We make construction kits for children of eight and up, sold through toy shops and schools. Our next kit needs a buildable toy robot that stands on two narrow feet and is powered by a gyroscope. Set down unspun, it drops at once. Set down spinning, it should lean and twist slowly enough for a class to see what a gyroscope does. Schools won't keep batteries for it, so a child's hand must supply all the energy.

The gyro unit also serves other builds in the kit, such as a top that balances on a string. What is fitted at either end of its spin axis must therefore swap ends by hand. Children will build the robot, pull it apart and build it again. They must also be able to stop the wheel without opening the unit.

| Item | Target or limit |
|---|---|
| Volume | 50,000 a year |
| Standing size, ready to run | 145 mm high, 115 mm wide, 75 mm deep at most |
| Longest single piece (carton) | 240 mm |
| Mass | 180 g at most |
| Fall, when spun | drawn out to about 2 s |
| Time to spin up | 15 s at most |
| Hand force | 15 N in normal use; 30 N without damage |
| Openings while running | an 8 mm rod must not enter |
| Kit joints | survive 50 builds, no tools |
| Kit peg holes | 4.2 mm, key 1.4 mm wide; small size 3.6 mm, same key width |
| Drive to the kit's gearbox | 10 teeth, module 0.5, at both ends of the spin axis |
| Balancing string | up to 1.5 mm thick |

**Design reasoning**

**Which way the wheel must point**

Two narrow feet hold the robot sideways but not fore and aft, so it always falls about the line through its feet. If the wheel spins about that same line, the fall doesn't turn its axis and nothing happens. If it spins about the vertical, it answers a forward fall with a sideways roll. The feet block that, and the robot drops as if unspun. With the axis level and pointing forward, the answer is a twist about the vertical, which the feet allow while they rub. So the axis points forward, and the nose sits on it.

The rubbing sets how fast it sinks. At 157 g, a friction of 0.28 and feet 36.3 mm off centre, the friction torque is 0.28 × 1.54 N × 0.0363 m = 0.0157 N m. I want to sink at no more than 0.5 rad/s, so I need 0.031 N m s of spin. At 6,000 rpm (628 rad/s) that is 0.00005 kg m².

**The wheel**

A plain disc of 56 mm is the simplest wheel. Even if it takes all the mass up to 180 g, it weighs about 120 g and has 0.000047 kg m², while the heavier robot rubs harder: it sinks at 0.6 rad/s. I put the mass in a rim instead, 4.7 mm wide and 15.4 mm long, on a 1.5 mm web. In zinc that is about 97 g and 0.000055 kg m², which sinks at 0.45 rad/s. The screw posts stand about 0.8 mm outside the rim, so the wheel fills its housing. It is die-cast, then its rim and bore are cut in one chucking so that they run true to each other.

The wheel is pressed on a 3 mm stainless shaft in two brass eyelets, 20.9 mm apart between centres. If a child swings the unit round once a second, the wheel resists with 6.3 × 0.035 = 0.22 N m, or about 10 N on each eyelet. A steel washer at each side takes the thrust, with 0.2 mm of play.

**Getting 11 joules out of a child's arm**

At 6,000 rpm the wheel holds ½ × 0.000055 × 628² = 10.8 J. A wound string at 15 N would need a draw of 0.72 m, longer than a child's arm, and rewinding each time. A toothed rack can be pumped. Mine is 210 mm long and drives over 116 mm, so each pull gives 1.7 J. Six or seven pulls would do without losses, and I allow ten.

A rack straight on the wheel's 10-tooth pinion would have to move at 628 × 2.5 mm = 1.6 m/s. I put a compound gear between them, with 10 teeth of module 0.8 for the rack and 48 of module 0.5, and an idler of 48. The step-up is 4.8, and the hand moves at 0.52 m/s.

The return stroke must not brake the wheel. A ratchet needs a pawl and a spring, and its pawl drags while the wheel coasts. I let the compound gear float instead. Its shaft lies in two slots with 7 mm of travel. A pull drags it into the idler; the return stroke drags it out, to 3.5 mm clear of the idler's tips. At a 30 N pull the idler pushes back with about 10 N along the slot, so some 20 N still seats the gear. The slots' ends hold the two wheels about 0.15 mm further apart than their pitch circles, so that the pull lands on the slots and not in the tooth roots. The backlash there is a little over 0.2 mm.

A 30 N pull puts 0.12 N m on the compound gear, 10 N on the fine teeth and 0.025 N m on the wheel's pinion. The rack's pinion is the worst tooth: 30 / (3.3 × 0.8 × 0.3) = 38 MPa, against some 60 MPa for acetal. The drive's gears and the rack are acetal. The rack's first three teeth rise in steps, so that it finds the gear without jamming.

**A housing that sets the gear centres**

Two half shells would split the gear centres between two mouldings. I use three: a front shell, a rear shell, and between them a band with a floor. The floor carries the front eyelet, the idler's shaft and one slot of the floating gear, so one mould sets those centres. Three tapping screws, ST2.2 × 9.5, clamp the stack; three more hold the band alone. The stepped joint between band and rear shell traps the sockets for the legs and two small keyhole sockets. The upper keyhole is open right through, so a thin rod can reach the rim and brake it.

The nose and the lid must swap ends. A thread takes several turns and stops at no fixed angle. Both ends get the same quarter-turn lock instead, with two lugs on a collar. Two spring fingers in the floor of nose and lid click into flutes at both ends of the turn. A foam ring in a groove lies under the rear one. A pinion of 10 teeth stands in each collar for the kit's gearbox.

**Stilts from kit bars**

A special leg would serve only this build. I use four equal bars, two to a stilt, back to back and head to tail. The inner bar runs 75 mm from its hip peg to a round foot eye; the outer one carries the figure up to 130.5 mm. A split peg on each snaps into the other, and its prongs strain by 1.5 × 1.3 × 0.3 / 7.4² = 1.1%, a little more for their rounded section. ABS stands that once; 50 times isn't shown. Keyed pegs sit in slightly oval bores whose keyway lets the cheeks spring; the round plugs of nose, eyes and wrists are slit and spring themselves. Crush ribs would wear out over 50 builds, so I keep them for the nose cap and lid crown, which are closed once.

At 50,000 a year every plastic piece is injection moulded, with walls mostly of 1.1 to 1.3 mm and about a degree of draft. The housing, stilts and face are ABS. The three shafts are headed from stainless wire, and the foam ring is die-cut. Screws, washers and eyelets are bought. There are no cables.

**Putting it together**

Everything in the housing goes in from the front: rear eyelet and washer, rotor, second washer, sockets, band with its eyelet and the idler's shaft, the band's own screws, drive pinion, idler, floating gear, front shell, screws. Then come the two take-off pinions, the foam ring, lid, eyes with their pupils, nose, foot and stilts. The rack goes in last, from the right. For service, an eye pulls off to uncover the upper screw, and the front shell lifts off over its take-off pinion, 6.3 mm across in a 7 mm hole. The rack must never be pulled while the housing is open, but a ban won't stop a child with a screwdriver. With the front shell's screws alone, nothing would clamp the band over the wheel once that shell is off. So the band has three screws of its own into the rear shell, midway between the others. Their heads have a recess with three wings, which no household screwdriver fits, and the wheel stays shut in. The front shell thins to about 0.9 mm beside these heads.

**Against the brief**

- Volume: met in the choice of processes; every made piece suits 50,000 a year.
- Size: met, at 130.5 × 101.8 × 66.9 mm against 145 × 115 × 75, with the rack drawn out, as it runs.
- Longest piece: met, 210 mm of 240.
- Mass: met by estimate, 157 g of 180.
- Drop when unspun: met. The round feet, 3.5 mm in radius, can't hold up a wheel 72 mm above the table.
- Two-second fall: to be tested. 0.45 rad/s points to it, but friction varies with the table.
- Spin-up: to be tested. Ten pulls at a second each take 10 s.
- Hand force: to be tested. The spin-up is worked out at 15 N. At 30 N the teeth hold a steady pull by calculation, at 38 of 60 MPa. The shock of swinging into a running idler isn't in that sum; it and the pinion's grip on its shaft are to be tested.
- Openings: met. The largest, the rack windows and the floating gear's slot, are 3.7 mm across their narrow way, too small for an 8 mm rod.
- Swapping ends by hand: met by the common lock. The eyes have to come off before the lid goes on the front.
- Stopping the wheel unopened: not met yet. The upper keyhole, 3.4 mm across, lets a 3 mm rod reach the rim, but the rod isn't in the model; the kit must include one.
- Fifty builds: to be tested, without tools. If the snap prongs crack, their barbs must be made smaller.
- Peg holes: met by the plain holes, 4.2 mm, and the keyways, 1.4 mm. The keyed holes miss 4.2 and 3.6 mm: they are moulded 4.0 and 3.4 mm across, to grip pegs 0.1 mm under the nominal size. The buyer must say whether the kit's pegs are that size; if not, these bores must change.
- Gearbox drive: 10 teeth of module 0.5 at both ends, as asked. Their profile is shifted out by 0.2 mm, so the mesh must be checked against the gearbox's centre distance.
- String: met, with a 1.9 mm groove in the nose's tip for 1.5 mm.

I accept some weak spots. The robot never rights itself; the spin only delays the fall. After the last pull the floating gear stays in mesh and idles, which costs a little coasting. Its shaft is held by the press fit alone, and a rod poked into the front slot could push it out of place. That stays open: the grip must be tested, and the shaft given a shoulder if it slips. The push fits need pegs and bores within 0.04 mm, so the mould pins must be lapped to suit.

design.py (build123d, millimetres) builds the pieces and their assembly, and ends with product, the parts list, where each made piece names the folder of its shop programs. Its other words: bodies: what moves as one, the first standing still; joins: how the copies of a body hold; joints: a tree, each at 0 in the pose drawn; holds_by: the pair that keeps a setting, or hand, or load; stops: copies that meet at the end of a range; couples: gears, screws, belts and cables; followers: pushed along until they touch; rocks: how it rocks; order: each copy with the way it comes from, and how far; show: about six seconds of the product at work; comes_out: pulls right out; limbs: a latch, tab or flap that bends as part of its piece; yearly: how many are made in a year; spec: the ratings, loads, sizes and flows of such a product; balances: it walks, flies, swims or balances; tolerances: datums, sizes and fits that matter, by piece. Part 1 of 2:

FILE: design.py
"""Gyroscope construction kit, built as the stilt robot.

A pull rack turns a floating gear, which swings into an idler and spins up the flywheel; the return stroke throws it out again.
The spinning wheel draws the robot's fall out into a twist on its stilts, some two seconds long; it never rights itself.
The module's pieces have their z along the spin axis, toward the nose, with z = 0 in the plane of the stilts.
"""

import functools
import math

from build123d import *


# Moulding and fits
WALL = 1.3
RIB = 1.2
DRAFT = 1
PIN_DRAFT = 0.6
INSIDE_R = 0.6
EDGE_R = 0.5
PLAY = 0.1  # the unit of clearances
LEAD_IN = 0.3
LAND = 2.8  # the straight part of a peg, which grips
HOLE_D = 4.2  # the kit's own peg hole
KEY_W = 1.4
KEY_REACH = 4.4
CORE_PIN_D = 1.8

# Push fits, as interference on the diameter; the moulds' pins for pegs and bores are lapped to 0.02 on trial shots
FIT_BAND = 0.04  # each way, on the moulded pegs and bores that hold by their fit
PRESS = 0.04  # a steel or brass part in a full round seat
SPRUNG = 0.1  # joints that come apart: a keyway or slit lets them spring, at about 1.2% of strain
SPRUNG_LAND = 0.8
SPRUNG_SLIT = 1.1

# Crush ribs, only in the two wide seats that are closed once and for good
CRUSH = 0.3
CRUSH_W = 0.25
CRUSH_RIBS = 5
CRUSH_BAND = 0.1  # each way, on their seats and spigots

# Split pegs
SPLIT_D = HOLE_D - 2 * PLAY
SPLIT_W = 2.6
SLIT_W = 1.4
BARB = 0.3
BARB_NOSE = 1
BARB_WINDOW_R = 3.4

# Bars, measured along the bar from its keyed peg
BAR_L = 75
BAR_TAIL = 5.7
BAR_CORNER_R = 2.4
BAR_W = 6.6
BAR_SIDE = 3.5
BAR_BACK = 4.5
BAR_T = 4.8
CHANNEL_W = 4
CHANNEL_DEPTH = 3.3
BAR_EYE_D = 7
SPLIT_AT = 7.5
SPLIT_ROOT_Z = 2.2  # the prongs start down in the channel, for 1.3% of strain
SNAP_HOLE_AT = 19
SNAP_BOSS_D = 6.2
STUD_AT = 31
STUD_L = 3
STUD_KEY_H = 1
BOSS_AT = 39
BOSS_D = 7.8
BOSS_H = 6
COUNTERBORE_D = 5
COUNTERBORE_DEPTH = 1
BLIND_AT = 44.4
BLIND_D = 3.1
PEG_L = 5
PEG_ROOT_D = 5
BAR_OVERLAP = SPLIT_AT + SNAP_HOLE_AT

# Stance
LEG_X = 36.3
HIP_Z = BAR_L + BAR_EYE_D / 2
HIP_RISE = 6.5  # the module hangs below its leg sockets
AXIS_Z = HIP_Z - HIP_RISE

# Module skin, as (radius, z)
FRONT_SEAT_Z = 14.8
REAR_SEAT_Z = -16.4
SEAT_R = 12.5
JOINT_Z = 6
STEP_Z = -5.3
FACE_ARC = ((22, 14.25), (31.1, 13.2))
CHEEK_ARC = ((33.2, 9.7), (34.8, JOINT_Z))
BAND_ARC = ((35.7, 0.5), (36.1, STEP_Z))
HAUNCH_ARC = ((35.8, -7.7), (35.1, -10))
REAR_CORNER = (30.2, -14.5)
BACK_ARC = ((21, -15.8), (SEAT_R, REAR_SEAT_Z))
TONGUE_ANGLES = ((-4.5, 62.5), (117.5, 184.5))  # the rear shell rises to the leg sockets between these
TONGUE_SLOPE = 15
JOINT_LINE = 0.35  # the shadow groove along the stepped joint

# Rooms inside the skin
FLOOR_Z = 4.5
FRONT_ROOM = ((0, 13.5), (SEAT_R, 13.5), ((22, 13.1), (30.2, 12.3)), ((31.9, 9.1), (33.3, JOINT_Z)), (0, JOINT_Z))
BAND_ROOM = ((0, FLOOR_Z), (33.7, FLOOR_Z), (34.6, STEP_Z), (0, STEP_Z))
REAR_ROOM = ((0, JOINT_Z), (34.3, JOINT_Z), (34.1, STEP_Z), (33.7, -9.3), (28.9, -13.3), ((21, -14.4), (14.5, -14.9)), (13.5, -14.4), (0, -14.4))
SKIRT_ROOM_R = (33.8, 33.5)  # what the rear shell leaves free for the band, low and high
PAD_H = 3
LIP_R = 32.8
LIP_H = 1
LIP_ANGLES = ((20, 48), (72, 113), (127, 160), (210, 233), (247, 288), (312, 330))
ROTOR_HOLE_D = 7  # the front shell lifts off over the take-off pinion

# Screws, ST2.2 x 9.5
SCREW_D = 2.2
SCREW_L = 9.5
SCREW_HEAD_D = 4.2
SCREW_HEAD_H = 1.8
SCREW_R = 31.2
SCREW_START = 60
SCREW_COUNT = 3
BAND_SCREW_START = 120  # the band's own screws stand midway between the others, on posts of the same size
SCREW_SEAT_Z = 7.9
SCREW_CLEAR_D = 2.4
PILOT_D = 1.8
PILOT_DEPTH = 9
WELL_W = 5.6
WELL_WALL = 1.1
POST_D = 4.5

# Sockets
SOCKET_D = 7.4
SOCKET_TIP_AT = 5
SOCKET_TIP_D = 3.6
SOCKET_FACE_R = 36
SOCKET_BACK_X = LEG_X - PEG_L - 2 * PLAY
SOCKET_MOUTH = 0.45
BACKING_T = 1.8  # the wall that takes the push on a socket
TAB_W = 3.4
TAB_REACH = 5.8
KEYHOLE_W = 6.2
KEYHOLE_D = 3.6
KEYHOLE_REACH = 4
KEYHOLE_BACK_R = 31
KEYHOLE_EAR_W = 9.4
KEYHOLE_EAR_H = 2.5
KEYHOLE_RIB = (1.8, 1.9, 7.2)  # wide, deep, high
FOOT_R = 36.2  # of its base, from the spin axis
FOOT_D = 9.8
FOOT_H = 3.3
FOOT_SLOPE = 19
FOOT_SHIFT = 2.4
FOOT_FLUTE = 0.3
FOOT_PEG_L = 4
FOOT_CORE = (1.2, 1.9)  # diameter and depth in the cone

# Quarter-turn locks; lid and nose each fit either end of the module
HUB_D = 12
HUB_H = 3
LUG_R = 8
LUG_W = 3.4
LUG_Z = 1.5
LOCK_TURN = 90
LUG_AT = -45  # the lugs' angle when locked
LOCK_PLAY = 0.1  # between lugs and floor
FINGER_T = 1  # two spring fingers in each floor click into flutes of the collar, at both ends of the turn
FINGER_SLOT = 1
FINGER_SPAN = (-3, 3.6)  # from its root to its tip, along y
DETENT_AT = 21
DETENT = 0.3  # how far the collar bends a finger, for 1.3% of strain
FLUTE = 0.26  # shallower than the detent, so that the finger keeps pressing
SPONGE_ID = 18
SPONGE_OD = 24
SPONGE_T = 1.5
SPONGE_GROOVE = 0.9  # lid or nose squeezes the ring by a third
SPONGE_STRETCH = 0.5  # it clings to the groove's inner wall

# Lid, as (radius, height over its seat); it is locked over the hub that the nose leaves free
LID_RIM = (30.9, -1.3)
LID_LAND = 0.6
LID_ARC = ((24.7, 4.2), (11.5, 9.9))
LID_ROOM = ((29.3, -1.3), ((23.8, 3.2), (12.8, 8.1)))
LID_WELL_R = 10.8
LID_PANELS = 20
GROOVE_W = 0.5
CROWN_TOP = 10.6
CROWN_SEAT = 7
COIN_SLOT = (6.5, 3)

# Nose, as (radius, height over its seat)
NOSE_BASE_R = 11.9
NOSE_WAIST = (12.8, 8)
NOSE_BELLY = (14.3, 16.2)
NOSE_SHOULDER = ((13.3, 19.3), (11, 21.2))
NOSE_FRONT = ((7, 22.1), (3.5, 22.4))
NOSE_SPIGOT = 3
NOSE_BORE_R = 12.8
NOSE_KEY_W = 2  # the hand turns the cup by the cap
TIP_D = 10
TIP_EDGE = 1.6
TIP_H = 2.6
TIP_STEM_L = 4.5
STRING_GROOVE = 1.7  # rides a string of 1.5
TIP_ANGLE = 27

# Eyes
EYE_X = 17.6
EYE_Y = 21.2
EYE_D = 29
EYE_DISH_D = 22.6
EYE_FRONT_Z = 20.2
EYE_DISH = 1.5
EYE_RIM = 1.1
EYE_TEETH = 32
EYE_TOOTH = (1.7, 0.7, 3.1)  # root, tip, height
EYE_TOOTH_L = 2
EYE_CATCH_Z = 11.9
EYE_CATCH_D = 6.2
EYE_SEAT_D = 7.4
PUPIL_DROP = 7.1
PUPIL_D = 16
PUPIL_EDGE = 1
PUPIL_H = 2.7
PUPIL_SLOT = (1.6, 1.2)
PUPIL_COLLAR_D = 6.4
PUPIL_PEG_L = 7.4
PUPIL_ANGLE = 30

# Arms, with z outward from their open side
ARM_T = 4.7
SHOULDER_D = 7
SHOULDER_H = 5.5
ARM_WALL = 1.1
UPPER_L = 12.1
UPPER_W = 7.6
UPPER_STRAIGHT = 8.4
UPPER_ANGLE = 32.5
KNUCKLE_D = 4.4
KNUCKLE_H = 2.4
ELBOW_BORE = 3.8
ELBOW_RING_D = 7.4
ELBOW_TOP = 8.2
ELBOW_RECESS_D = 5
ELBOW_CATCH_Z = 7
ELBOW_SLIT = 1.7
ELBOW_PRONG_W = 2
ELBOW_BARB = 0.2  # 1.4% of strain as the forearm is snapped on
ELBOW_PINCH = 0.12  # the ring springs the prongs in, and their friction keeps the setting
FORE_L = 15.7
FORE_W = 6.4
FORE_FACE = 0.5
FORE_HEEL = ((3.5, 0), (7.2, FORE_W / 2))
FORE_ANGLE = 33
HAND_W = 4.2
HAND_REACH = 7.9
HAND_R = 2.8
WRIST_AT = 12.4
WRIST_BOSS_D = 5.8
WRIST_PIN_D = 3.4
WRIST_PIN_L = 4.2
WRIST_HEAD = (6.4, 3.6)

# Gearing
PRESSURE_ANGLE = 20
BACKLASH = 0.06  # off each tooth
ROOT_ROUND = 0.45  # modules; the roots are rounded right across
MODULE = 0.5
WHEEL_TEETH = 48
WHEEL_Z = 9.8
WHEEL_T = 2.3
WHEEL_DISH = (10.3, 0.5)  # radius and depth; the gate's stub lies in it
PINION_TEETH = 10
PINION_SHIFT = 0.4
PINION_ADDENDUM = 1.28  # modules over the pitch circle
PINION_L = 4.5
RACK_MODULE = 0.8
RACK_PINION_ADDENDUM = 1.39  # its teeth run out in small round points, on which the rack cannot land
TIP_ROUND = 0.035
GEAR_PLAY = 0.1  # at each end
GEAR_FOOT_Z = JOINT_Z + GEAR_PLAY
GEAR_TOP_Z = WHEEL_Z + WHEEL_T
GEAR_PAD_Z = GEAR_TOP_Z + GEAR_PLAY
GEAR_AT = (1, -16)
GEAR_FLOAT = 7  # the return stroke drags the gear so far along its slots, out of the idler
MESH_PLAY = 0.15  # between the two wheels' pitch circles, so that the pull seats the gear in its slots' ends and not in the idler's roots
GEAR_SHAFT_D = 3.5
GEAR_SHAFT_Z = (4.4, 14.4)
GEAR_KNURL_Z = (7, 11)
IDLER_HUB_D = 4.6
IDLER_SEAT_Z = 7.8
IDLER_SHAFT_D = 2
IDLER_PRESS = 0.03
IDLER_SHAFT_Z = (5.3, 13.6)

RACK_L = 210
RING_D = 30
RING_W = 2.5
RING_H = 4.5
RING_CLEAR = 0.5  # of the stilt
RACK_NECK_H = 6.8  # higher than the window, so that it stops on the shell
RACK_T = 3.4
RACK_BACK_Y = -7.6
RACK_TIP_L = 6
RACK_TIP_RISE = 0.7  # on its back
STARTER_TEETH = (0.55, 0.95, 1.35)  # the heights of the first teeth
STARTER_LEAD = 0.3  # each stands so much further from the next, which then meets a gap
WINDOW_Y = (-12.7, -7.4)
WINDOW_TOP_Z = 9.7
SILL_RAMP = (28.9, 30.6, 0.65)  # from, to and drop: the right window's lead-in
GUIDE_RAMP = (4, 1)  # long and deep, at the ends of guides and roofs
GUIDE_R = (33.1, 31.6)  # the guides run out to the windows, low and high
ROOF_Y = (-10.1, -9.1)
MARK_AT = (-8.7, 10.5)
MARK_SIZE = (1.1, 2.1)
MARK_TOOTH = 0.7
MARK_DEPTH = 0.2

# Rotor
SHAFT_D = 3
SHAFT_END_D = 2
SHAFT_CHAMFER = 0.3
STEP_CHAMFER = 0.15
FLYWHEEL_D = 56
FLYWHEEL_RIM = 4.7
FLYWHEEL_BACK_Z = -12
FLYWHEEL_WEB_Z = (-8, -6.5)
FLYWHEEL_LEDGE = 1  # the turned inside of the rim ends so far from the web
FLYWHEEL_STEP = 0.3  # behind the web the rim stays as cast, and is held there
FLYWHEEL_HUB_D = 6.4
KNURL_RISE = 0.06  # on the diameter; it is all the interference that the flywheel has
KNURL_L = 8  # in the flywheel
PINION_BORE = SHAFT_END_D - PRESS  # the gears are tight on the plain shaft, and the knurl bites into them
GEAR_BORE = GEAR_SHAFT_D - PRESS
BORE_BAND = 0.035  # each way, on both
EYELET_BORE = 3.05
EYELET_OD = 3.7
EYELET_FLANGE = (6, 0.4)
EYELET_SEAT = 3
EYELET_BOSS_D = 7.4
WASHER = (3.2, 7, 0.5)  # ISO 7089 M3
WASHER_CUP = (7.4, 1.7)  # across and deep; it centres the rear washer for the shaft
END_PLAY = 0.2  # at each end
PINION_GAP = 0.5  # equal at both ends

# Places that follow from the sizes
RACK_PITCH = math.pi * RACK_MODULE
RACK_RADIUS = RACK_MODULE * PINION_TEETH / 2
RACK_LINE_Y = GEAR_AT[1] + RACK_RADIUS + PINION_SHIFT * RACK_MODULE
RACK_Z = JOINT_Z + PLAY + RACK_T / 2
RING_X = LEG_X + 2 * BAR_T + RING_CLEAR + RING_D / 2
GUIDE_Y = (WINDOW_Y[0] + PLAY, WINDOW_Y[1] - PLAY)
SILL_Y = GUIDE_Y[0] - SILL_RAMP[2]
RACK_STOP_X = math.sqrt(CHEEK_ARC[1][0] ** 2 - SILL_Y**2)
RACK_END_X = RING_X + RING_D / 2 - RACK_L
IDLER_R = MODULE * ((WHEEL_TEETH + PINION_TEETH) / 2 + PINION_SHIFT)
GEAR_R = math.hypot(*GEAR_AT)
IDLER_ANGLE = math.degrees(math.atan2(GEAR_AT[1], GEAR_AT[0]) + math.acos((IDLER_R**2 + GEAR_R**2 - (MODULE * WHEEL_TEETH + MESH_PLAY) ** 2) / (2 * IDLER_R * GEAR_R)))
IDLER_AT = (IDLER_R * math.cos(math.radians(IDLER_ANGLE)), IDLER_R * math.sin(math.radians(IDLER_ANGLE)))
THRUST_STACK = EYELET_FLANGE[1] + END_PLAY + WASHER[2]
REAR_BEARING_Z = REAR_SEAT_Z + EYELET_SEAT
FLYWHEEL_HUB_Z = REAR_BEARING_Z + THRUST_STACK
FLYWHEEL_FRONT_Z = FLOOR_Z - THRUST_STACK
SHAFT_Z = (REAR_SEAT_Z - PINION_GAP - PINION_L, FRONT_SEAT_Z + PINION_GAP + PINION_L)
JOURNALS_Z = (REAR_SEAT_Z - PINION_GAP, FLOOR_Z + EYELET_SEAT + PINION_GAP)  # the shoulders on which two of the pinions stop
ROTOR_KNURL_Z = (FLYWHEEL_FRONT_Z - EDGE_R - KNURL_L, FLYWHEEL_FRONT_Z - EDGE_R)
END_KNURLS_Z = ((SHAFT_Z[0] + EDGE_R, JOURNALS_Z[0]), (JOURNALS_Z[1], SHAFT_Z[1] - EDGE_R))
ARM_X = LEG_X - SHOULDER_H
ELBOW_Y = -UPPER_L * math.cos(math.radians(UPPER_ANGLE))
ELBOW_Z = HIP_Z - STUD_AT - UPPER_L * math.sin(math.radians(UPPER_ANGLE))
FAR = 45  # beyond the module
UP = (Align.CENTER, Align.CENTER, Align.MIN)
DOWN = (Align.CENTER, Align.CENTER, Align.MAX)


def polar(radius, angle):
    return (radius * math.cos(math.radians(angle)), radius * math.sin(math.radians(angle)))


def level(z):
    return Plane.XY.offset(z)


def outline(*points, plane=Plane.XZ, rounded=(), radius=INSIDE_R):
    """A face through the points; a pair of points is an arc through the first to the second."""
    with BuildSketch(plane) as face:
        with BuildLine():
            here = points[0]
            for step in (*points[1:], points[0]):
                if isinstance(step[0], tuple):
                    ThreePointArc(here, *step)
                    here = step[1]
                elif step != here:
                    Line(here, step)
                    here = step
        make_face()
        for corner in rounded:
            fillet(face.vertices().sort_by_distance((*corner, 0))[0], radius)
    return face.sketch


def sector(inner, outer, start, end, z):
    middle = (start + end) / 2
    return outline(polar(inner, start), polar(outer, start), (polar(outer, middle), polar(outer, end)), polar(inner, end), (polar(inner, middle), polar(inner, start)), plane=level(z))


def toothed(module, teeth, z, shift=0, addendum=1, tip_round=0):
    """An involute gear's outline with round roots, and a tooth on +x."""
    angle = math.radians(PRESSURE_ANGLE)
    pitch = module * teeth / 2
    base, root, tip = pitch * math.cos(angle), pitch + module * (shift - 1.25), pitch + module * addendum
    thickness = module * (math.pi / 2 + 2 * shift * math.tan(angle)) - BACKLASH

    def flank(radius, at, side):
        roll = math.acos(base / radius)
        return polar(radius, at + side * math.degrees(thickness / (2 * pitch) + math.tan(angle) - angle - math.tan(roll) + roll))

    low, step = max(base, root + ROOT_ROUND * module), 360 / teeth
    middle = (low + tip) / 2
    points = [flank(low, 0, -1)]
    for k in range(teeth):
        at, following = k * step, (k + 1) % teeth * step
        crest = (polar(tip + tip_round, at), flank(tip, at, 1)) if tip_round else flank(tip, at, 1)
        points += [(flank(middle, at, -1), flank(tip, at, -1)), crest, (flank(middle, at, 1), flank(low, at, 1)), (polar(root, at + step / 2), flank(low, following, -1))]
    return outline(*points, plane=level(z))


def meshed(phase, teeth, toward, other_teeth):
    """The angle of a gear that meshes with one at this phase and lies in that direction from it."""
    return toward + 180 + (180 - (phase - toward) * teeth) / other_teeth


def drafted(diameter, length, taper=DRAFT):
    """A pin or boss on z = 0 that narrows as it rises; a negative length hangs down, a negative taper widens."""
    with BuildPart() as pin:
        with BuildSketch():
            Circle(diameter / 2)
        extrude(amount=length, taper=taper)
    return pin.part


def lead_in(diameter, size=LEAD_IN):
    """The chamfer at the mouth of a hole that runs down from z = 0."""
    with BuildPart() as mouth:
        Cone(diameter / 2 - PLAY, diameter / 2 + size, size + PLAY, align=DOWN)
    return mouth.part


def ribbed(diameter, z):
    """A seat whose ribs are crushed by a spigot that clears the seat's wall."""
    with BuildSketch(level(z)) as seat:
        Circle(diameter / 2)
        with PolarLocations(diameter / 2, CRUSH_RIBS, 90):
            Rectangle(RIB, CRUSH_W, mode=Mode.SUBTRACT)
        Circle((diameter - PLAY - CRUSH) / 2)
    return seat.sketch


def pushed_peg(diameter, length, root=0):
    """A peg for a keyhole, hanging from z = 0: past its root a straight land bears on the cheeks, and the rest is drafted."""
    radius, slope = (diameter - PLAY) / 2, math.tan(math.radians(DRAFT))
    land_end = min(root + LAND, length - LEAD_IN)
    end_r = radius - (length - LEAD_IN - land_end) * slope
    with BuildPart() as peg:
        revolve(outline((0, 0), (radius + root * slope, 0), (radius, -root), (radius, -land_end), (end_r, LEAD_IN - length), (end_r - LEAD_IN, -length), (0, -length)), Axis.Z)
    return peg.part


def sprung_peg(hole, length, grip):
    """A slit peg for a plain hole, hanging from z = 0. Its prongs spread to a land that ends so far down, and spring in there."""
    shank, land = (hole - PRESS) / 2, (hole + SPRUNG) / 2
    with BuildPart() as peg:
        revolve(outline((0, 0), (shank, 0), (land, SPRUNG_LAND - grip), (land, -grip), (shank - LEAD_IN, -length), (0, -length)), Axis.Z)
        with BuildSketch():
            with GridLocations(0, SPRUNG_SLIT + hole, 1, 2):
                Rectangle(hole - 2 * EDGE_R, hole)
        extrude(amount=-length, taper=PIN_DRAFT, mode=Mode.INTERSECT)
    return peg.part


def split_peg(grip, hole=HOLE_D, slit=SLIT_W, width=SPLIT_W, barb=BARB, pinch=0):
    """Two prongs on z = 0 whose barbs, toward +y and -y, catch behind a hole that ends at this height. Their ramps let go under a firm pull.

    With a pinch, the prongs spread until they are so much wider than the hole, and rub in it just under their barbs.
    """
    shank, land, catch, height = hole / 2 - PLAY, (hole + pinch) / 2, hole / 2 + barb, grip + barb + BARB_NOSE
    neck = ((land, grip - SPRUNG_LAND), (land, grip)) if pinch else ((shank, grip - PLAY),)
    with BuildPart() as peg:
        revolve(outline((0, 0), (shank, 0), *neck, (catch, grip + barb), (catch, grip + barb + 2 * PLAY), (shank - PLAY, height), (0, height)), Axis.Z)
        with BuildSketch():
            with GridLocations(0, slit + hole, 1, 2):
                Rectangle(width, hole)
        extrude(amount=height, taper=PIN_DRAFT, mode=Mode.INTERSECT)
    return peg.part


def barb_windows(z):
    """The openings through which the mould forms the undersides of the barbs."""
    with BuildSketch(level(z)) as windows:
        Rectangle(SPLIT_W, 2 * BARB_WINDOW_R)
        Circle(SPLIT_D / 2, mode=Mode.SUBTRACT)
    return windows.sketch


def detent(depth):
    """A tooth with flanks of 45 degrees that reaches so far into the collar, on +x."""
    tip, heel = HUB_D / 2 - depth, HUB_D / 2 + PLAY
    half = PLAY + heel - tip
    return outline((tip, PLAY), (tip, -PLAY), (heel, -half), (heel + PLAY, -half), (heel + PLAY, half), (heel, half), plane=Plane.XY)


def lock_lugs():
    """A bar across the collar, with a ramp under each edge that lifts onto the lock's floor."""
    half = LUG_W / 2
    side = ((half - LEAD_IN, LUG_Z), (half, LUG_Z + LEAD_IN), (half, HUB_H))
    with BuildPart() as lugs:
        extrude(outline(*side, *((-y, z) for y, z in side[::-1]), plane=Plane.YZ.rotated((0, 0, LUG_AT))), FAR, both=True)
        Cylinder(LUG_R, FAR, mode=Mode.INTERSECT)
    return lugs.part


def lock_hub():
    """The fluted collar round a take-off pinion, with the two lugs of the quarter-turn lock."""
    with BuildPart() as hub:
        Cylinder(HUB_D / 2, HUB_H, align=UP)
        chamfer(hub.edges().sort_by(Axis.Z)[-1], LEAD_IN)
        with BuildSketch():
            with PolarLocations(0, 360 // LOCK_TURN, DETENT_AT):
                add(detent(FLUTE))
        extrude(amount=HUB_H, dir=(0, 0, 1), mode=Mode.SUBTRACT)
        add(lock_lugs())
        Cylinder(HUB_D / 2 - WALL, HUB_H, align=UP, mode=Mode.SUBTRACT)
    return hub.part


def lug_windows(inner=HUB_D / 2):
    """The openings through which the mould forms the undersides of the lugs."""
    with BuildPart() as windows:
        with BuildSketch(level(-HUB_H)):
            Circle(LUG_R + PLAY)
            Rectangle(FAR, LUG_W + 2 * PLAY, rotation=LUG_AT, mode=Mode.INTERSECT)
            Circle(inner, mode=Mode.SUBTRACT)
        extrude(amount=HUB_H + LUG_Z + LEAD_IN)
    return windows.part


def lock_opening():
    """The way through a lock's floor for the collar and, a quarter turn back, for its lugs; two slots free the detent's fingers."""
    slot_r = HUB_D / 2 + PLAY + FINGER_T + FINGER_SLOT / 2
    start = math.degrees(math.asin((FINGER_SPAN[0] - FINGER_SLOT / 2) / slot_r))
    with BuildPart() as opening:
        with BuildSketch(level(-HUB_H)):
            Circle(LUG_R + 3 * PLAY)
            Rectangle(FAR, LUG_W + 3 * PLAY, rotation=LUG_AT + LOCK_TURN, mode=Mode.INTERSECT)
            Circle(HUB_D / 2 + PLAY)
            for at in (0, 180):
                SlotArc(Edge.make_circle(slot_r, start_angle=at + start, end_angle=at + LUG_AT + LOCK_TURN), FINGER_SLOT)
            with PolarLocations(0, 2, DETENT_AT):
                add(detent(DETENT), mode=Mode.SUBTRACT)
        extrude(amount=2 * HUB_H)
    return opening.part


def lock_stops(z):
    """Two blocks on a lock's floor that end the lugs' quarter turn at both ends."""
    with BuildSketch(level(z)) as stops:
        with PolarLocations(0, 2, LUG_AT):
            with Locations((LUG_W / 2, -LUG_W / 2)):
                Rectangle(LUG_R, LUG_R, align=(Align.MIN, Align.MAX))
        Circle(LUG_R + 2 * PLAY, mode=Mode.INTERSECT)
        Circle(HUB_D / 2 + 4 * PLAY, mode=Mode.SUBTRACT)
    return stops.sketch


def screw_wells(width, z, height, taper):
    """A pocket at each screw, open toward the rim."""
    with BuildPart() as wells:
        with BuildSketch(level(z)):
            with PolarLocations((SCREW_R + FAR) / 2, SCREW_COUNT, SCREW_START):
                SlotCenterToCenter(FAR - SCREW_R, width)
        extrude(amount=height, taper=taper)
    return wells.part


def float_slot(width, z):
    with BuildSketch(level(z)) as slot:
        with Locations((GEAR_AT[0] - GEAR_FLOAT / 2, GEAR_AT[1])):
            SlotCenterToCenter(GEAR_FLOAT, width)
    return slot.sketch


def sill_ramp():
    """The lead-in that lifts the rack's first teeth onto the guide."""
    start, end, _ = SILL_RAMP
    plan = outline((start, GUIDE_Y[0]), (end, SILL_Y), (FAR, SILL_Y), (FAR, RACK_LINE_Y), (start, RACK_LINE_Y), plane=level(JOINT_Z))
    with BuildPart() as ramp:
        extrude(plan, WINDOW_TOP_Z - JOINT_Z, dir=(0, 0, 1))
    return ramp.part


def rack_windows():
    low, high = WINDOW_Y
    lean = (WINDOW_TOP_Z - JOINT_Z) * math.tan(math.radians(DRAFT))
    with BuildPart() as windows:
        extrude(outline((low - lean, JOINT_Z), (high + lean, JOINT_Z), (high, WINDOW_TOP_Z), (low, WINDOW_TOP_Z), plane=Plane.YZ), FAR, both=True)
        Box(2 * SCREW_R - POST_D - WELL_W, FAR, FAR, mode=Mode.SUBTRACT)
        add(sill_ramp())
    return windows.part


def guide_wall(face, back):
    """A drafted wall on the band's floor along these points; its back lies toward +y (1) or -y (-1)."""
    height = RACK_T - 2 * PLAY
    with BuildPart() as wall:
        sections = []
        for z, lean in ((0, 0), (height, height * math.tan(math.radians(DRAFT)))):
            near = [(x, y + back * lean) for x, y in face]
            far = [(x, y + back * (RIB - lean)) for x, y in face[::-1]]
            sections.append(outline(*near, *far, plane=level(JOINT_Z + z)))
        loft(sections, ruled=True)
    return wall.part


def rack_guides():
    """The channel's two walls. That under the teeth opens for the floating gear, and flares away there."""
    (low, high), (ramp_l, ramp_depth) = GUIDE_Y, GUIDE_RAMP
    room, knee = RACK_RADIUS + 2 * RACK_MODULE + EDGE_R, GUIDE_R[1] - ramp_l / 2
    with BuildPart() as guides:
        for side, mouth in ((-1, GEAR_AT[0] - GEAR_FLOAT - room), (1, GEAR_AT[0] + room)):
            add(guide_wall(((mouth, low - ramp_depth), (mouth + side * ramp_l, low), (side * FAR, low)), -1))
        add(sill_ramp(), mode=Mode.SUBTRACT)
        add(guide_wall(((-FAR, high + ramp_depth), (-knee, high), (knee, high), (FAR, high + ramp_depth)), 1))
        with Locations((0, 0, JOINT_Z)):
            Cone(*GUIDE_R, RACK_T - PLAY, align=UP, mode=Mode.INTERSECT)
    return guides.part


def rack_roofs():
    """Two ribs that hold the rack down, clear of the wheels, on both sides of the floating gear."""
    (low, high), (ramp_l, ramp_depth) = ROOF_Y, GUIDE_RAMP
    roof_z = RACK_Z + RACK_T / 2 + PLAY
    room = math.sqrt((MODULE * (WHEEL_TEETH / 2 + 1) + EDGE_R) ** 2 - (low - GEAR_AT[1]) ** 2)
    lean = PAD_H * math.tan(math.radians(DRAFT))
    with BuildPart() as roofs:
        for side, end in ((-1, GEAR_AT[0] - GEAR_FLOAT - room), (1, GEAR_AT[0] + room)):
            knee, window = side * (SILL_RAMP[0] - ramp_l), side * SILL_RAMP[0]
            underside = ((end, roof_z + ramp_depth / 2), (end + side * ramp_l / 2, roof_z), (knee, roof_z), (window, WINDOW_TOP_Z), (side * FAR, WINDOW_TOP_Z))
            extrude(outline(*underside, (side * FAR, FRONT_SEAT_Z), (end - side * lean, FRONT_SEAT_Z)), FAR, both=True)
        extrude(outline((low, roof_z), (high, roof_z), (high + lean, FRONT_SEAT_Z), (low - lean, FRONT_SEAT_Z), plane=Plane.YZ), FAR, both=True, mode=Mode.INTERSECT)
    return roofs.part


def rack_mark():
    """Three teeth beside the right window show where the rack goes in, and which way round."""
    (y, z), (height, length) = MARK_AT, MARK_SIZE
    teeth = [(y - height - (k % 2) * MARK_TOOTH, z + length * k / 6) for k in range(7)]
    (middle_r, middle_z), (joint_r, _) = CHEEK_ARC
    crease_r, crease_z = FACE_ARC[1]
    with BuildPart() as marks:
        extrude(outline((y, z + length), (y, z), *teeth, plane=Plane.YZ), FAR, dir=(1, 0, 0))
        revolve(outline((0, crease_z), (crease_r - MARK_DEPTH, crease_z), ((middle_r - MARK_DEPTH, middle_z), (joint_r - MARK_DEPTH, JOINT_Z)), (0, JOINT_Z)), Axis.Z, mode=Mode.SUBTRACT)
    return marks.part


def tongues(play):
    """The two steps of the joint line between band and rear shell."""
    inner = SCREW_R - POST_D
    with BuildPart() as steps:
        for start, end in TONGUE_ANGLES:
            start, end = start + math.degrees(play / SOCKET_FACE_R), end - math.degrees(play / SOCKET_FACE_R)
            corners = (polar(inner, start), polar(FAR, start), polar(FAR, (start + end) / 2), polar(FAR, end), polar(inner, end))
            extrude(outline(*corners, plane=level(STEP_Z)), -STEP_Z - play, dir=(0, 0, 1), taper=TONGUE_SLOPE)
    return steps.part


def joint_groove():
    (middle_r, middle_z), (rim_r, _) = BAND_ARC
    with BuildPart() as groove:
        add(tongues(-JOINT_LINE))
        with Locations((0, 0, STEP_Z)):
            Cylinder(FAR, JOINT_LINE, align=UP)
        Cylinder(rim_r + PLAY, FAR, mode=Mode.INTERSECT)
        skin = ((CHEEK_ARC[1][0] - JOINT_LINE, JOINT_Z), ((middle_r - JOINT_LINE, middle_z), (rim_r - JOINT_LINE, STEP_Z)))
        revolve(outline((0, JOINT_Z), *skin, (0, STEP_Z)), Axis.Z, mode=Mode.SUBTRACT)
    return groove.part


def teardrop(play, plane):
    big, small = SOCKET_D / 2 + play, SOCKET_TIP_D / 2 + play
    lean = math.degrees(math.asin((big - small) / SOCKET_TIP_AT))
    (big_x, big_y), (small_x, small_y) = polar(big, lean), polar(small, lean)
    small_y += SOCKET_TIP_AT
    return outline((big_x, big_y), (small_x, small_y), ((0, SOCKET_TIP_AT + small), (-small_x, small_y)), (-big_x, big_y), ((0, -big), (big_x, big_y)), plane=plane)


def arch(width, depth, plane):
    return outline((width / 2, -depth), (width / 2, 0), ((0, width / 2), (-width / 2, 0)), (-width / 2, -depth), plane=plane)


def keyhole(diameter, reach, z):
    """A plain bore with a keyway that reaches so far along y. It is slightly oval: its cheeks pinch the peg, and the keyway lets them spring apart."""
    peg = diameter - PLAY
    with BuildSketch(level(z)) as hole:
        Ellipse((peg - SPRUNG) / 2, (peg + PRESS) / 2)
        with Locations((0, reach / 2)):
            RectangleRounded(KEY_W, abs(reach), 2 * PLAY)
    return hole.sketch


def leg_notches():
    with BuildPart() as notches:
        for side in (1, -1):
            plane = Plane((side * SOCKET_BACK_X, HIP_RISE, 0), x_dir=(0, 0, -side), z_dir=(side, 0, 0))
            extrude(teardrop(PLAY / 2, plane), FAR - SOCKET_BACK_X, dir=(side, 0, 0))
    return notches.part


def keyhole_notches():
    with BuildPart() as notches:
        for side in (1, -1):
            plane = Plane((0, side * KEYHOLE_BACK_R, 0), x_dir=(-side, 0, 0), z_dir=(0, side, 0))
            half, lean = (KEYHOLE_W + PLAY) / 2, -STEP_Z * math.tan(math.radians(DRAFT))
            extrude(outline((half + lean, STEP_Z), (half, 0), ((0, half), (-half, 0)), (-half - lean, STEP_Z), plane=plane), FAR - KEYHOLE_BACK_R, dir=(0, side, 0))
    return notches.part


@functools.cache
def make_front_shell():
    eyes = [(side * EYE_X, EYE_Y) for side in (1, -1)]
    pupils = [(side * EYE_X, EYE_Y - PUPIL_DROP) for side in (1, -1)]
    with BuildPart() as room:
        revolve(outline(*FRONT_ROOM, rounded=[FRONT_ROOM[2][1]]), Axis.Z)
        add(screw_wells(WELL_W + 2 * WELL_WALL, JOINT_Z, FRONT_SEAT_Z, -DRAFT), mode=Mode.SUBTRACT)
        # The rack's roofs, and pads for the gears' ends and the eyes' barbs
        add(rack_roofs(), mode=Mode.SUBTRACT)
        extrude(float_slot(GEAR_SHAFT_D + 2 * WALL, GEAR_PAD_Z), PAD_H, mode=Mode.SUBTRACT)
        with Locations((*IDLER_AT, GEAR_PAD_Z)):
            Cylinder(IDLER_HUB_D / 2, PAD_H, align=UP, mode=Mode.SUBTRACT)
        with Locations([(*at, EYE_CATCH_Z) for at in eyes]):
            Cylinder(EYE_CATCH_D / 2, PAD_H, align=UP, mode=Mode.SUBTRACT)
    with BuildPart() as shell:
        revolve(outline((0, FRONT_SEAT_Z), (SEAT_R, FRONT_SEAT_Z), FACE_ARC, CHEEK_ARC, (0, JOINT_Z), rounded=[FACE_ARC[1]]), Axis.Z)
        # Seats for the eyes, which the lid of the other builds clears
        with BuildSketch(level(FRONT_SEAT_Z)):
            with Locations(pupils):
                Circle(EYE_SEAT_D / 2)
        extrude(amount=-PAD_H)
        add(room.part, mode=Mode.SUBTRACT)
        add(screw_wells(WELL_W, SCREW_SEAT_Z, FRONT_SEAT_Z, -DRAFT), mode=Mode.SUBTRACT)
        add(rack_windows(), mode=Mode.SUBTRACT)
        add(rack_mark(), mode=Mode.SUBTRACT)
        # Room for the heads of the band's own screws
        with Locations((0, 0, JOINT_Z)):
            with PolarLocations(SCREW_R, SCREW_COUNT, BAND_SCREW_START):
                Cone(SCREW_HEAD_D / 2 + EDGE_R, SCREW_HEAD_D / 2 - LEAD_IN, SCREW_HEAD_H + PLAY, align=UP, mode=Mode.SUBTRACT)
        with Locations((0, 0, FRONT_SEAT_Z)):
            add(lug_windows(), mode=Mode.SUBTRACT)
            add(lock_hub())
        extrude(float_slot(GEAR_SHAFT_D + 2 * PLAY, WHEEL_Z), FRONT_SEAT_Z, mode=Mode.SUBTRACT)
        extrude(float_slot(GEAR_SHAFT_D + 2 * PLAY + 2 * EDGE_R, GEAR_PAD_Z), EDGE_R + PLAY, taper=45, mode=Mode.SUBTRACT)
        Hole(ROTOR_HOLE_D / 2, FAR)
        with Locations(eyes + pupils):
            Hole(HOLE_D / 2, FAR)
        with PolarLocations(SCREW_R, SCREW_COUNT, SCREW_START):
            Hole(SCREW_CLEAR_D / 2, FAR)
        with Locations((*IDLER_AT, IDLER_SHAFT_Z[1] + PLAY)):
            Cylinder((IDLER_SHAFT_D + PLAY) / 2, PAD_H, align=DOWN, mode=Mode.SUBTRACT)
        with Locations(Pos(*IDLER_AT, GEAR_PAD_Z) * Rot(180, 0, 0)):
            add(lead_in(IDLER_SHAFT_D + PLAY, EDGE_R), mode=Mode.SUBTRACT)
    return shell.part


@functools.cache
def make_band():
    """Its floor carries the rotor's front bearing, the idler's shaft and the floating gear's slot, so that one moulding sets their centres."""
    rib_w, rib_depth, rib_h = KEYHOLE_RIB
    with BuildPart() as band:
        revolve(outline((0, JOINT_Z), CHEEK_ARC[1], BAND_ARC, (0, STEP_Z)), Axis.Z)
        revolve(outline(*BAND_ROOM, rounded=[BAND_ROOM[1]]), Axis.Z, mode=Mode.SUBTRACT)
        add(tongues(0), mode=Mode.SUBTRACT)
        add(joint_groove(), mode=Mode.SUBTRACT)
        add(leg_notches(), mode=Mode.SUBTRACT)
        add(keyhole_notches(), mode=Mode.SUBTRACT)
        # Two ribs behind each keyhole socket, with the brake rod's way between them
        with BuildSketch(level(FLOOR_Z)):
            with GridLocations(KEYHOLE_D + rib_w + 2 * PLAY, 2 * KEYHOLE_BACK_R - rib_depth - PLAY, 2, 2):
                Rectangle(rib_w, rib_depth)
        ribs = extrude(amount=LEAD_IN - rib_h, taper=DRAFT)
        extrude(ribs.faces().sort_by(Axis.Z)[:4], LEAD_IN, taper=45)
        # Lips that centre the front shell, rack guides, the eyelet's boss and the idler's post
        for start, end in LIP_ANGLES:
            extrude(sector(LIP_R - RIB, LIP_R, start, end, JOINT_Z), LIP_H, dir=(0, 0, 1))
        add(rack_guides())
        with Locations((0, 0, FLOOR_Z)):
            add(drafted(EYELET_BOSS_D, EYELET_SEAT))
        Hole((EYELET_OD - PRESS) / 2, FAR)
        with Locations(Pos(0, 0, FLOOR_Z) * Rot(180, 0, 0)):
            add(lead_in(EYELET_OD), mode=Mode.SUBTRACT)
        with Locations((*IDLER_AT, IDLER_SEAT_Z)):
            Cylinder(IDLER_HUB_D / 2, IDLER_SEAT_Z - JOINT_Z, align=DOWN)
            Cylinder((IDLER_SHAFT_D - IDLER_PRESS) / 2, IDLER_SEAT_Z - IDLER_SHAFT_Z[0], align=DOWN, mode=Mode.SUBTRACT)
            add(lead_in(IDLER_SHAFT_D - IDLER_PRESS), mode=Mode.SUBTRACT)
        extrude(float_slot(GEAR_SHAFT_D + 2 * PLAY, 0), JOINT_Z, mode=Mode.SUBTRACT)
        extrude(float_slot(GEAR_SHAFT_D + 2 * PLAY + 2 * LEAD_IN, JOINT_Z), -LEAD_IN - PLAY, taper=45, mode=Mode.SUBTRACT)
        with PolarLocations(SCREW_R, 2 * SCREW_COUNT, SCREW_START):
            Hole(SCREW_CLEAR_D / 2, FAR)
        with Locations([(side * (SOCKET_BACK_X + RIB / 2), HIP_RISE, 0) for side in (1, -1)]):
            Box(RIB + PLAY, TAB_W + PLAY, WHEEL_Z, align=UP, mode=Mode.SUBTRACT)
    return band.part


def keyhole_cradles():
    """Each keyhole socket drops between two cheeks and a back wall, and rests on them with its ears."""
    top, width, back = -RIB - TAB_W / 2, KEYHOLE_W + 2 * PLAY, KEYHOLE_BACK_R - PLAY / 2
    with BuildPart() as cradles:
        with BuildSketch(level(top)):
            with PolarLocations(back - RIB, 2, 90):
                Rectangle(SOCKET_D, width + 2 * RIB, align=(Align.MIN, Align.CENTER))
        extrude(amount=REAR_SEAT_Z - top, taper=-PIN_DRAFT)
        for grow, depth, taper in ((0, top - REAR_SEAT_Z, PIN_DRAFT), (LEAD_IN, LEAD_IN + PLAY, 45)):
            with BuildSketch(level(top)):
                with PolarLocations(back - grow, 2, 90):
                    Rectangle(SOCKET_D, width + 2 * grow, align=(Align.MIN, Align.CENTER))
            extrude(amount=-depth, taper=taper, mode=Mode.SUBTRACT)
    return cradles.part


@functools.cache
def make_rear_shell():
    cup_d, cup_depth = WASHER_CUP
    seat = Pos(0, 0, REAR_SEAT_Z) * Rot(180, 0, 0)
    with BuildPart() as room:
        revolve(outline(*REAR_ROOM, rounded=REAR_ROOM[3:5]), Axis.Z)
        # Screw posts and their webs
        with BuildSketch(level(FLOOR_Z)):
            with PolarLocations(SCREW_R, 2 * SCREW_COUNT, SCREW_START):
                Circle(POST_D / 2)
        extrude(amount=REAR_SEAT_Z - FLOOR_Z, taper=-PIN_DRAFT, mode=Mode.SUBTRACT)
        with BuildSketch(level(-2 * PLAY)):
            with PolarLocations(SCREW_R + POST_D / 2, 2 * SCREW_COUNT, SCREW_START):
                Rectangle(POST_D, POST_D - RIB)
        extrude(amount=REAR_SEAT_Z, taper=-PIN_DRAFT, mode=Mode.SUBTRACT)
        # A wall behind each leg socket, tied to the shell by a rib under it
        for top, length, width in ((-2 * PLAY, BACKING_T, SOCKET_D), (-SOCKET_D / 2 - PLAY, SOCKET_D, RIB + LEAD_IN)):
            with BuildSketch(level(top)):
                with Locations([(side * (SOCKET_BACK_X - PLAY - BACKING_T + length / 2), HIP_RISE) for side in (1, -1)]):
                    Rectangle(length, width)
            extrude(amount=REAR_SEAT_Z, taper=-PIN_DRAFT, mode=Mode.SUBTRACT)
        add(keyhole_cradles(), mode=Mode.SUBTRACT)
        # The eyelet's boss
        with Locations((0, 0, REAR_BEARING_Z + cup_depth)):
            add(drafted(cup_d + 2 * RIB, -EYELET_SEAT, -DRAFT), mode=Mode.SUBTRACT)
    with BuildPart() as band_room:
        revolve(outline((SKIRT_ROOM_R[0], STEP_Z), (FAR, STEP_Z), (FAR, JOINT_Z), (SKIRT_ROOM_R[1], JOINT_Z)), Axis.Z)
        add(tongues(PLAY), mode=Mode.SUBTRACT)
    with BuildPart() as shell:
        revolve(outline((0, JOINT_Z), CHEEK_ARC[1], BAND_ARC, HAUNCH_ARC, REAR_CORNER, BACK_ARC, (0, REAR_SEAT_Z), rounded=[REAR_CORNER]), Axis.Z)
        add(room.part, mode=Mode.SUBTRACT)
        add(band_room.part, mode=Mode.SUBTRACT)
        add(leg_notches(), mode=Mode.SUBTRACT)
        with Locations([(side * (SOCKET_BACK_X + RIB / 2), HIP_RISE, -TAB_REACH - PLAY) for side in (1, -1)]):
            Box(RIB + PLAY, TAB_W, PAD_H, align=UP, mode=Mode.SUBTRACT)
        with Locations(seat):
            add(lug_windows(), mode=Mode.SUBTRACT)
            add(lock_hub())
        with BuildSketch(level(REAR_SEAT_Z)):
            Circle((SPONGE_OD + SPONGE_STRETCH) / 2 + PLAY)
            Circle((SPONGE_ID + SPONGE_STRETCH) / 2, mode=Mode.SUBTRACT)
        extrude(amount=SPONGE_GROOVE, mode=Mode.SUBTRACT)
        Hole((EYELET_OD - PRESS) / 2, FAR)
        with Locations((0, 0, REAR_BEARING_Z + cup_depth)):
            Cylinder(cup_d / 2, cup_depth, align=DOWN, mode=Mode.SUBTRACT)
            add(lead_in(cup_d), mode=Mode.SUBTRACT)
        with Locations((0, 0, REAR_BEARING_Z)):
            add(lead_in(EYELET_OD), mode=Mode.SUBTRACT)
        with Locations((0, 0, FLOOR_Z)):
            with PolarLocations(SCREW_R, 2 * SCREW_COUNT, SCREW_START):
                add(drafted(PILOT_D, -PILOT_DEPTH, PIN_DRAFT), mode=Mode.SUBTRACT)
                Cone(PILOT_D / 2 - PLAY, SCREW_CLEAR_D / 2, 2 * LEAD_IN, align=DOWN, mode=Mode.SUBTRACT)
    return shell.part


@functools.cache
def make_lid():
    (rim_r, rim_z), ((ring_r, ring_z), (crown_r, crown_z)) = LID_RIM, LID_ARC
    shoulder = (rim_r - PLAY, rim_z + LID_LAND)
    half = GROOVE_W / 2
    with BuildPart() as panel_line:
        with BuildLine(Plane.XZ) as dome:
            ThreePointArc(shoulder, *LID_ARC)
        arc = dome.edge()
        path = arc.trim(0.02, arc.param_at_point((ring_r, 0, ring_z)))
        with BuildSketch(Plane(path @ 0, x_dir=(0, 1, 0), z_dir=path % 0)):
            RegularPolygon(half, 4)
        sweep(path=path)
    with BuildPart() as lid:
        well = ((LID_WELL_R, crown_z), (LID_WELL_R, CROWN_SEAT), (LID_WELL_R - PLAY, LUG_Z), (0, LUG_Z), (0, LOCK_PLAY), (SPONGE_OD / 2 + PLAY, LOCK_PLAY))
        (room_rim, (room_middle, room_top)) = LID_ROOM
        revolve(outline(LID_RIM, shoulder, LID_ARC, *well, room_top, (room_middle, room_rim), rounded=[well[2], room_top]), Axis.Z)
        extrude(ribbed(2 * crown_r, CROWN_SEAT), CROWN_TOP, mode=Mode.SUBTRACT)
        revolve(outline((ring_r - half, ring_z - half), (ring_r + GROOVE_W, ring_z - half), (ring_r - GROOVE_W, ring_z + 2 * GROOVE_W)), Axis.Z, mode=Mode.SUBTRACT)
        with PolarLocations(0, LID_PANELS):
            add(panel_line.part, mode=Mode.SUBTRACT)
        extrude(lock_stops(LUG_Z), RIB)
        add(lock_opening(), mode=Mode.SUBTRACT)
    return lid.part


@functools.cache
def make_lid_crown():
    edge_r, edge_z = LID_ARC[1]
    edge_r -= PLAY / 2
    inner_r, rise = edge_r - WALL, CROWN_TOP - edge_z
    with BuildPart() as crown:
        top = ((edge_r / 2, CROWN_TOP - rise / 4), (0, CROWN_TOP))
        under = ((inner_r / 2, CROWN_TOP - WALL - rise / 5), (inner_r, edge_z - WALL + PLAY))
        revolve(outline((edge_r - CRUSH, CROWN_SEAT), (edge_r, CROWN_SEAT + CRUSH), (edge_r, edge_z), top, (0, CROWN_TOP - WALL), under, (inner_r, CROWN_SEAT)), Axis.Z)
        Box(*COIN_SLOT, FAR, mode=Mode.SUBTRACT)
    return crown.part


@functools.cache
def make_nose_cup():
    (waist_r, waist_z), (belly_r, belly_z) = NOSE_WAIST, NOSE_BELLY
    ledge_r, ledge_z = NOSE_BORE_R - EDGE_R, belly_z - NOSE_SPIGOT - 2 * PLAY
    floor_z = LUG_Z - LOCK_PLAY
    with BuildPart() as cup:
        inside = ((ledge_r, belly_z), (ledge_r, ledge_z), ((waist_r - WALL, waist_z), (NOSE_BASE_R - WALL, floor_z)), (0, floor_z))
        revolve(outline((0, 0), (NOSE_BASE_R, 0), (NOSE_WAIST, NOSE_BELLY), *inside, rounded=[inside[2][1]]), Axis.Z)
        extrude(ribbed(2 * NOSE_BORE_R, ledge_z), belly_z, mode=Mode.SUBTRACT)
        with Locations((0, -ledge_r, ledge_z)):
            Box(NOSE_KEY_W, EDGE_R + PLAY, NOSE_SPIGOT - EDGE_R, align=(Align.CENTER, Align.MAX, Align.MIN))
        extrude(lock_stops(floor_z), RIB + LOCK_PLAY)
        add(lock_opening(), mode=Mode.SUBTRACT)
    return cup.part


@functools.cache
def make_nose_cap():
    """The cap meets the cup at the nose's widest line, so that both have even walls."""
    belly_z = NOSE_BELLY[1]
    spigot_r, spigot_z = NOSE_BORE_R - PLAY / 2, belly_z - NOSE_SPIGOT
    brow_z = NOSE_SHOULDER[1][1]
    front_z = NOSE_FRONT[1][1]
    boss_r, boss_z = HOLE_D / 2 + WALL, front_z - TIP_STEM_L
    with BuildPart() as cap:
        spigot = ((spigot_r - RIB, spigot_z), (spigot_r - CRUSH, spigot_z), (spigot_r, spigot_z + CRUSH), (spigot_r, belly_z))
        boss = ((0, front_z), (0, boss_z), (boss_r - PLAY, boss_z), (boss_r, front_z - WALL))
        corner = (spigot_r - RIB - 2 * PLAY, brow_z - WALL - 2 * PLAY)
        revolve(outline(*spigot, NOSE_BELLY, NOSE_SHOULDER, NOSE_FRONT, *boss, corner, rounded=[corner], radius=WALL), Axis.Z)
        with Locations((0, EDGE_R + PLAY - NOSE_BORE_R, belly_z)):
            Box(NOSE_KEY_W + PLAY, RIB, NOSE_SPIGOT, align=(Align.CENTER, Align.MAX, Align.MAX), mode=Mode.SUBTRACT)
        Hole(HOLE_D / 2, FAR)
        with Locations((0, 0, front_z)):
            add(lead_in(HOLE_D), mode=Mode.SUBTRACT)
    return cap.part


def domed(diameter, edge, height):
    return outline((0, 0), (diameter / 2, 0), (diameter / 2, edge), ((diameter / 4, height - (height - edge) / 4), (0, height)), rounded=[(diameter / 2, edge)], radius=EDGE_R)


@functools.cache
def make_nose_tip():
    with BuildPart() as tip:
        revolve(domed(TIP_D, TIP_EDGE, TIP_H), Axis.Z)
        add(sprung_peg(HOLE_D, TIP_STEM_L, TIP_STEM_L - EDGE_R))
        with Locations((0, 0, TIP_H + PLAY)):
            Cylinder(STRING_GROOVE / 2 + PLAY, FAR, rotation=(0, 90, 0), mode=Mode.SUBTRACT)
    return tip.part

@functools.cache
def make_eye():
    """A crown wheel of the kit, with its face at z = 0 and its teeth toward the module. It pulls off to uncover the upper screw."""
    root, tip, height = EYE_TOOTH
    back = -EYE_DISH - WALL
    tooth_r = EYE_D / 2 - PLAY
    with BuildPart() as tooth:
        with BuildSketch(level(-EYE_RIM)):
            with Locations((tooth_r - EYE_TOOTH_L / 2, 0)):
                Rectangle(EYE_TOOTH_L, root)
        with BuildSketch(level(-EYE_RIM - height)):
            with Locations((tooth_r - EYE_TOOTH_L / 2, 0)):
                Rectangle(EYE_TOOTH_L - 2 * PLAY, tip)
        loft()
    with BuildPart() as eye:
        dish_r, wall_r = EYE_DISH_D / 2, tooth_r - EYE_TOOTH_L + 3 * PLAY
        revolve(outline((0, -EYE_DISH), (dish_r - PLAY, -EYE_DISH), (dish_r, 0), (EYE_D / 2, 0), (EYE_D / 2, -EYE_RIM), (wall_r, -EYE_RIM), (wall_r - PLAY, back), (0, back), rounded=[(EYE_D / 2, 0)], radius=LEAD_IN), Axis.Z)
        with PolarLocations(0, EYE_TEETH):
            add(tooth.part)
        with Locations(Pos(0, 0, back) * Rot(180, 0, 90)):
            add(split_peg(EYE_FRONT_Z + back - EYE_CATCH_Z))
        extrude(barb_windows(back).rotate(Axis.Z, 90), WALL, mode=Mode.SUBTRACT)
        with Locations((0, -PUPIL_DROP, back)):
            Cylinder(HOLE_D / 2 + RIB, EYE_FRONT_Z + back - FRONT_SEAT_Z, align=DOWN)
        with Locations((0, -PUPIL_DROP, -EYE_DISH)):
            Hole(HOLE_D / 2, FAR)
            add(lead_in(HOLE_D), mode=Mode.SUBTRACT)
    return eye.part


@functools.cache
def make_pupil():
    width, depth = PUPIL_SLOT
    with BuildPart() as pupil:
        revolve(domed(PUPIL_D, PUPIL_EDGE, PUPIL_H), Axis.Z)
        add(drafted(PUPIL_COLLAR_D, -EYE_DISH))
        with Locations((0, 0, -EYE_DISH)):
            add(sprung_peg(HOLE_D, PUPIL_PEG_L - EYE_DISH, EYE_FRONT_Z - EYE_DISH - FRONT_SEAT_Z))
        with Locations((0, 0, PUPIL_H - depth)):
            Box(FAR, width, PUPIL_H, align=UP, mode=Mode.SUBTRACT)
    return pupil.part


@functools.cache
def make_leg_socket():
    """Its z runs outward from its inner end. It is open right through, so that its cheeks can spring."""
    tilt = math.degrees(math.asin(HIP_RISE / SOCKET_FACE_R))
    face_z = math.sqrt(SOCKET_FACE_R**2 - HIP_RISE**2) - SOCKET_BACK_X
    with BuildPart() as socket:
        extrude(teardrop(0, Plane.XY), LEG_X - SOCKET_BACK_X, dir=(0, 0, 1), taper=PIN_DRAFT)
        Box(2 * TAB_REACH, TAB_W, RIB, align=UP)
        chamfer(socket.edges().filter_by(Axis.Y).filter_by(lambda edge: abs(edge.center().X) > TAB_REACH - PLAY), LEAD_IN)
        with Locations((0, -HIP_RISE, -SOCKET_BACK_X)):
            Cylinder(SOCKET_FACE_R, FAR, rotation=(0, 90, 0), mode=Mode.INTERSECT)
        extrude(keyhole(HOLE_D, KEY_REACH + 2 * PLAY, 0), FAR, mode=Mode.SUBTRACT)
        with Locations(Pos(0, 0, face_z) * Rot(-tilt, 0, 0)):
            add(lead_in(HOLE_D - 3 * PLAY, SOCKET_MOUTH + PLAY), mode=Mode.SUBTRACT)
    return socket.part


@functools.cache
def make_keyhole_socket():
    """Its z runs outward from its inner end."""
    # It is open right through, so that a rod can brake the flywheel's rim
    with BuildPart() as socket:
        extrude(arch(KEYHOLE_W, -STEP_Z, Plane.XY), SOCKET_FACE_R - KEYHOLE_BACK_R, dir=(0, 0, 1), taper=PIN_DRAFT)
        with Locations((0, -RIB, 0)):
            Box(KEYHOLE_EAR_W, TAB_W, KEYHOLE_EAR_H, align=UP)
        extrude(keyhole(KEYHOLE_D, -KEYHOLE_REACH - PLAY, 0), FAR, mode=Mode.SUBTRACT)
        with Locations((0, 0, SOCKET_FACE_R - KEYHOLE_BACK_R)):
            add(lead_in(KEYHOLE_D - PLAY), mode=Mode.SUBTRACT)
    return socket.part


@functools.cache
def make_rail_foot():
    with BuildPart() as flute:
        with BuildSketch(Pos(FOOT_D / 2 + FOOT_FLUTE, 0, 0) * Rot(0, -FOOT_SLOPE, 0)):
            RegularPolygon(2 * FOOT_FLUTE, 4)
        extrude(amount=2 * FOOT_H, both=True)
    with BuildPart() as foot:
        with BuildSketch():
            with Locations((0, -FOOT_SHIFT)):
                Circle(FOOT_D / 2)
        extrude(amount=FOOT_H, taper=FOOT_SLOPE)
        fillet(foot.edges().sort_by(Axis.Z)[-1], EDGE_R)
        with Locations((0, -FOOT_SHIFT)):
            with PolarLocations(0, 4):
                add(flute.part, mode=Mode.SUBTRACT)
        add(pushed_peg(KEYHOLE_D, FOOT_PEG_L))
        Box(KEY_W - PLAY, KEYHOLE_REACH - PLAY, FOOT_PEG_L - LEAD_IN, align=(Align.CENTER, Align.MAX, Align.MAX))
        with Locations((0, 0, FOOT_CORE[1])):
            Cylinder(FOOT_CORE[0] / 2, FAR, align=DOWN, mode=Mode.SUBTRACT)
    return foot.part


def bar_outline(width):
    """The bar's outline, or one that runs inside it."""
    inset = (BAR_W - width) / 2
    with BuildSketch() as face:
        with Locations((0, BAR_TAIL - inset)):
            RectangleRounded(width, BAR_TAIL + BAR_L + BAR_CORNER_R - 2 * inset, BAR_CORNER_R - inset, align=(Align.CENTER, Align.MAX))
    return face.sketch


def bar_core_pins():
    """Peg and stud are hollow from the bar's back."""
    with BuildPart() as pins:
        with Locations((0, 0, RIB - PEG_L / 2), (0, -STUD_AT, RIB - STUD_L)):
            add(drafted(CORE_PIN_D, 2 * BAR_T, -DRAFT))
    return pins.part


def split_well():
    with BuildPart() as well:
        with BuildSketch(level(SPLIT_ROOT_Z)):
            with Locations((0, -SPLIT_AT)):
                Rectangle(CHANNEL_W + 3 * PLAY, 2 * BARB_WINDOW_R + 2 * PLAY)
        extrude(amount=BAR_T, taper=-DRAFT)
    return well.part


def bar_holes():
    with BuildPart() as holes:
        with Locations((0, -BAR_L, BAR_T), (0, -SNAP_HOLE_AT, BAR_T)):
            add(drafted(HOLE_D, -BAR_T, -PIN_DRAFT))
        with Locations((0, -BOSS_AT, BOSS_H - COUNTERBORE_DEPTH)):
            add(drafted(HOLE_D, COUNTERBORE_DEPTH - BOSS_H, -PIN_DRAFT))
        with Locations((0, -BLIND_AT, 0)):
            add(drafted(BLIND_D, CHANNEL_DEPTH))
    return holes.part


@functools.cache
def make_bar():
    """Its open side is z = 0, and it runs along -y from its keyed peg. Two bars snap together back to back."""
    rings = ((BAR_L, BAR_EYE_D, BAR_T), (BOSS_AT, BOSS_D, BOSS_H), (SNAP_HOLE_AT, SNAP_BOSS_D, BAR_T))
    roots = ((BLIND_AT, BLIND_D + 2 * RIB, 0), (0, PEG_ROOT_D, 0), (STUD_AT, PEG_ROOT_D, 0))
    with BuildPart() as channel:
        extrude(bar_outline(CHANNEL_W), CHANNEL_DEPTH, taper=DRAFT)
        for at, diameter, _ in rings + roots:
            with Locations((0, -at)):
                add(drafted(diameter, BAR_T, -DRAFT), mode=Mode.SUBTRACT)
    with BuildPart() as bar:
        extrude(bar_outline(BAR_W), BAR_SIDE, taper=DRAFT)
        extrude(bar.faces().sort_by(Axis.Z)[-1], BAR_BACK - BAR_SIDE, taper=45)
        for at, diameter, height in rings:
            with Locations((0, -at)):
                add(drafted(diameter, height))
        add(channel.part, mode=Mode.SUBTRACT)
        # Keyed peg and keyed stud
        add(pushed_peg(HOLE_D, PEG_L, RIB))
        with BuildSketch(level(CHANNEL_DEPTH)):
            Rectangle(KEY_W, KEY_REACH + PLAY, align=(Align.CENTER, Align.MIN))
        extrude(amount=LEAD_IN - PEG_L - CHANNEL_DEPTH, taper=PIN_DRAFT)
        with Locations((0, -STUD_AT)):
            add(pushed_peg(HOLE_D, STUD_L))
            Box(BAR_W - 4 * PLAY, KEY_W - PLAY, STUD_KEY_H, align=DOWN)
        # Split peg, on a bridge at the bottom of a well; what is left of its pad bears on the other bar
        with Locations((0, -SPLIT_AT, BAR_SIDE)):
            add(drafted(SNAP_BOSS_D, BAR_T - BAR_SIDE))
        add(split_well(), mode=Mode.SUBTRACT)
        with Locations((0, -SPLIT_AT, SPLIT_ROOT_Z)):
            Box(CHANNEL_W, SPLIT_D, SPLIT_ROOT_Z - EDGE_R, align=DOWN)
            add(split_peg(2 * BAR_T - SPLIT_ROOT_Z))
        extrude(Pos(0, -SPLIT_AT) * barb_windows(0), BAR_T, mode=Mode.SUBTRACT)
        add(bar_holes(), mode=Mode.SUBTRACT)
        with Locations((0, -BOSS_AT, BOSS_H)):
            Cylinder(COUNTERBORE_D / 2, COUNTERBORE_DEPTH, align=DOWN, mode=Mode.SUBTRACT)
        add(bar_core_pins(), mode=Mode.SUBTRACT)
    return bar.part


def upper_arm_outline(inset, z):
    half, neck = UPPER_W / 2 - inset, KNUCKLE_D / 2 - inset - 4 * PLAY
    corner, throat = UPPER_STRAIGHT - inset / 2, UPPER_L - KNUCKLE_D / 2 + 6 * PLAY - inset
    return outline((0, -half), (corner, -half), (throat, -neck), (throat, neck), (corner, half), (0, half), ((-half, 0), (0, -half)), plane=level(z))
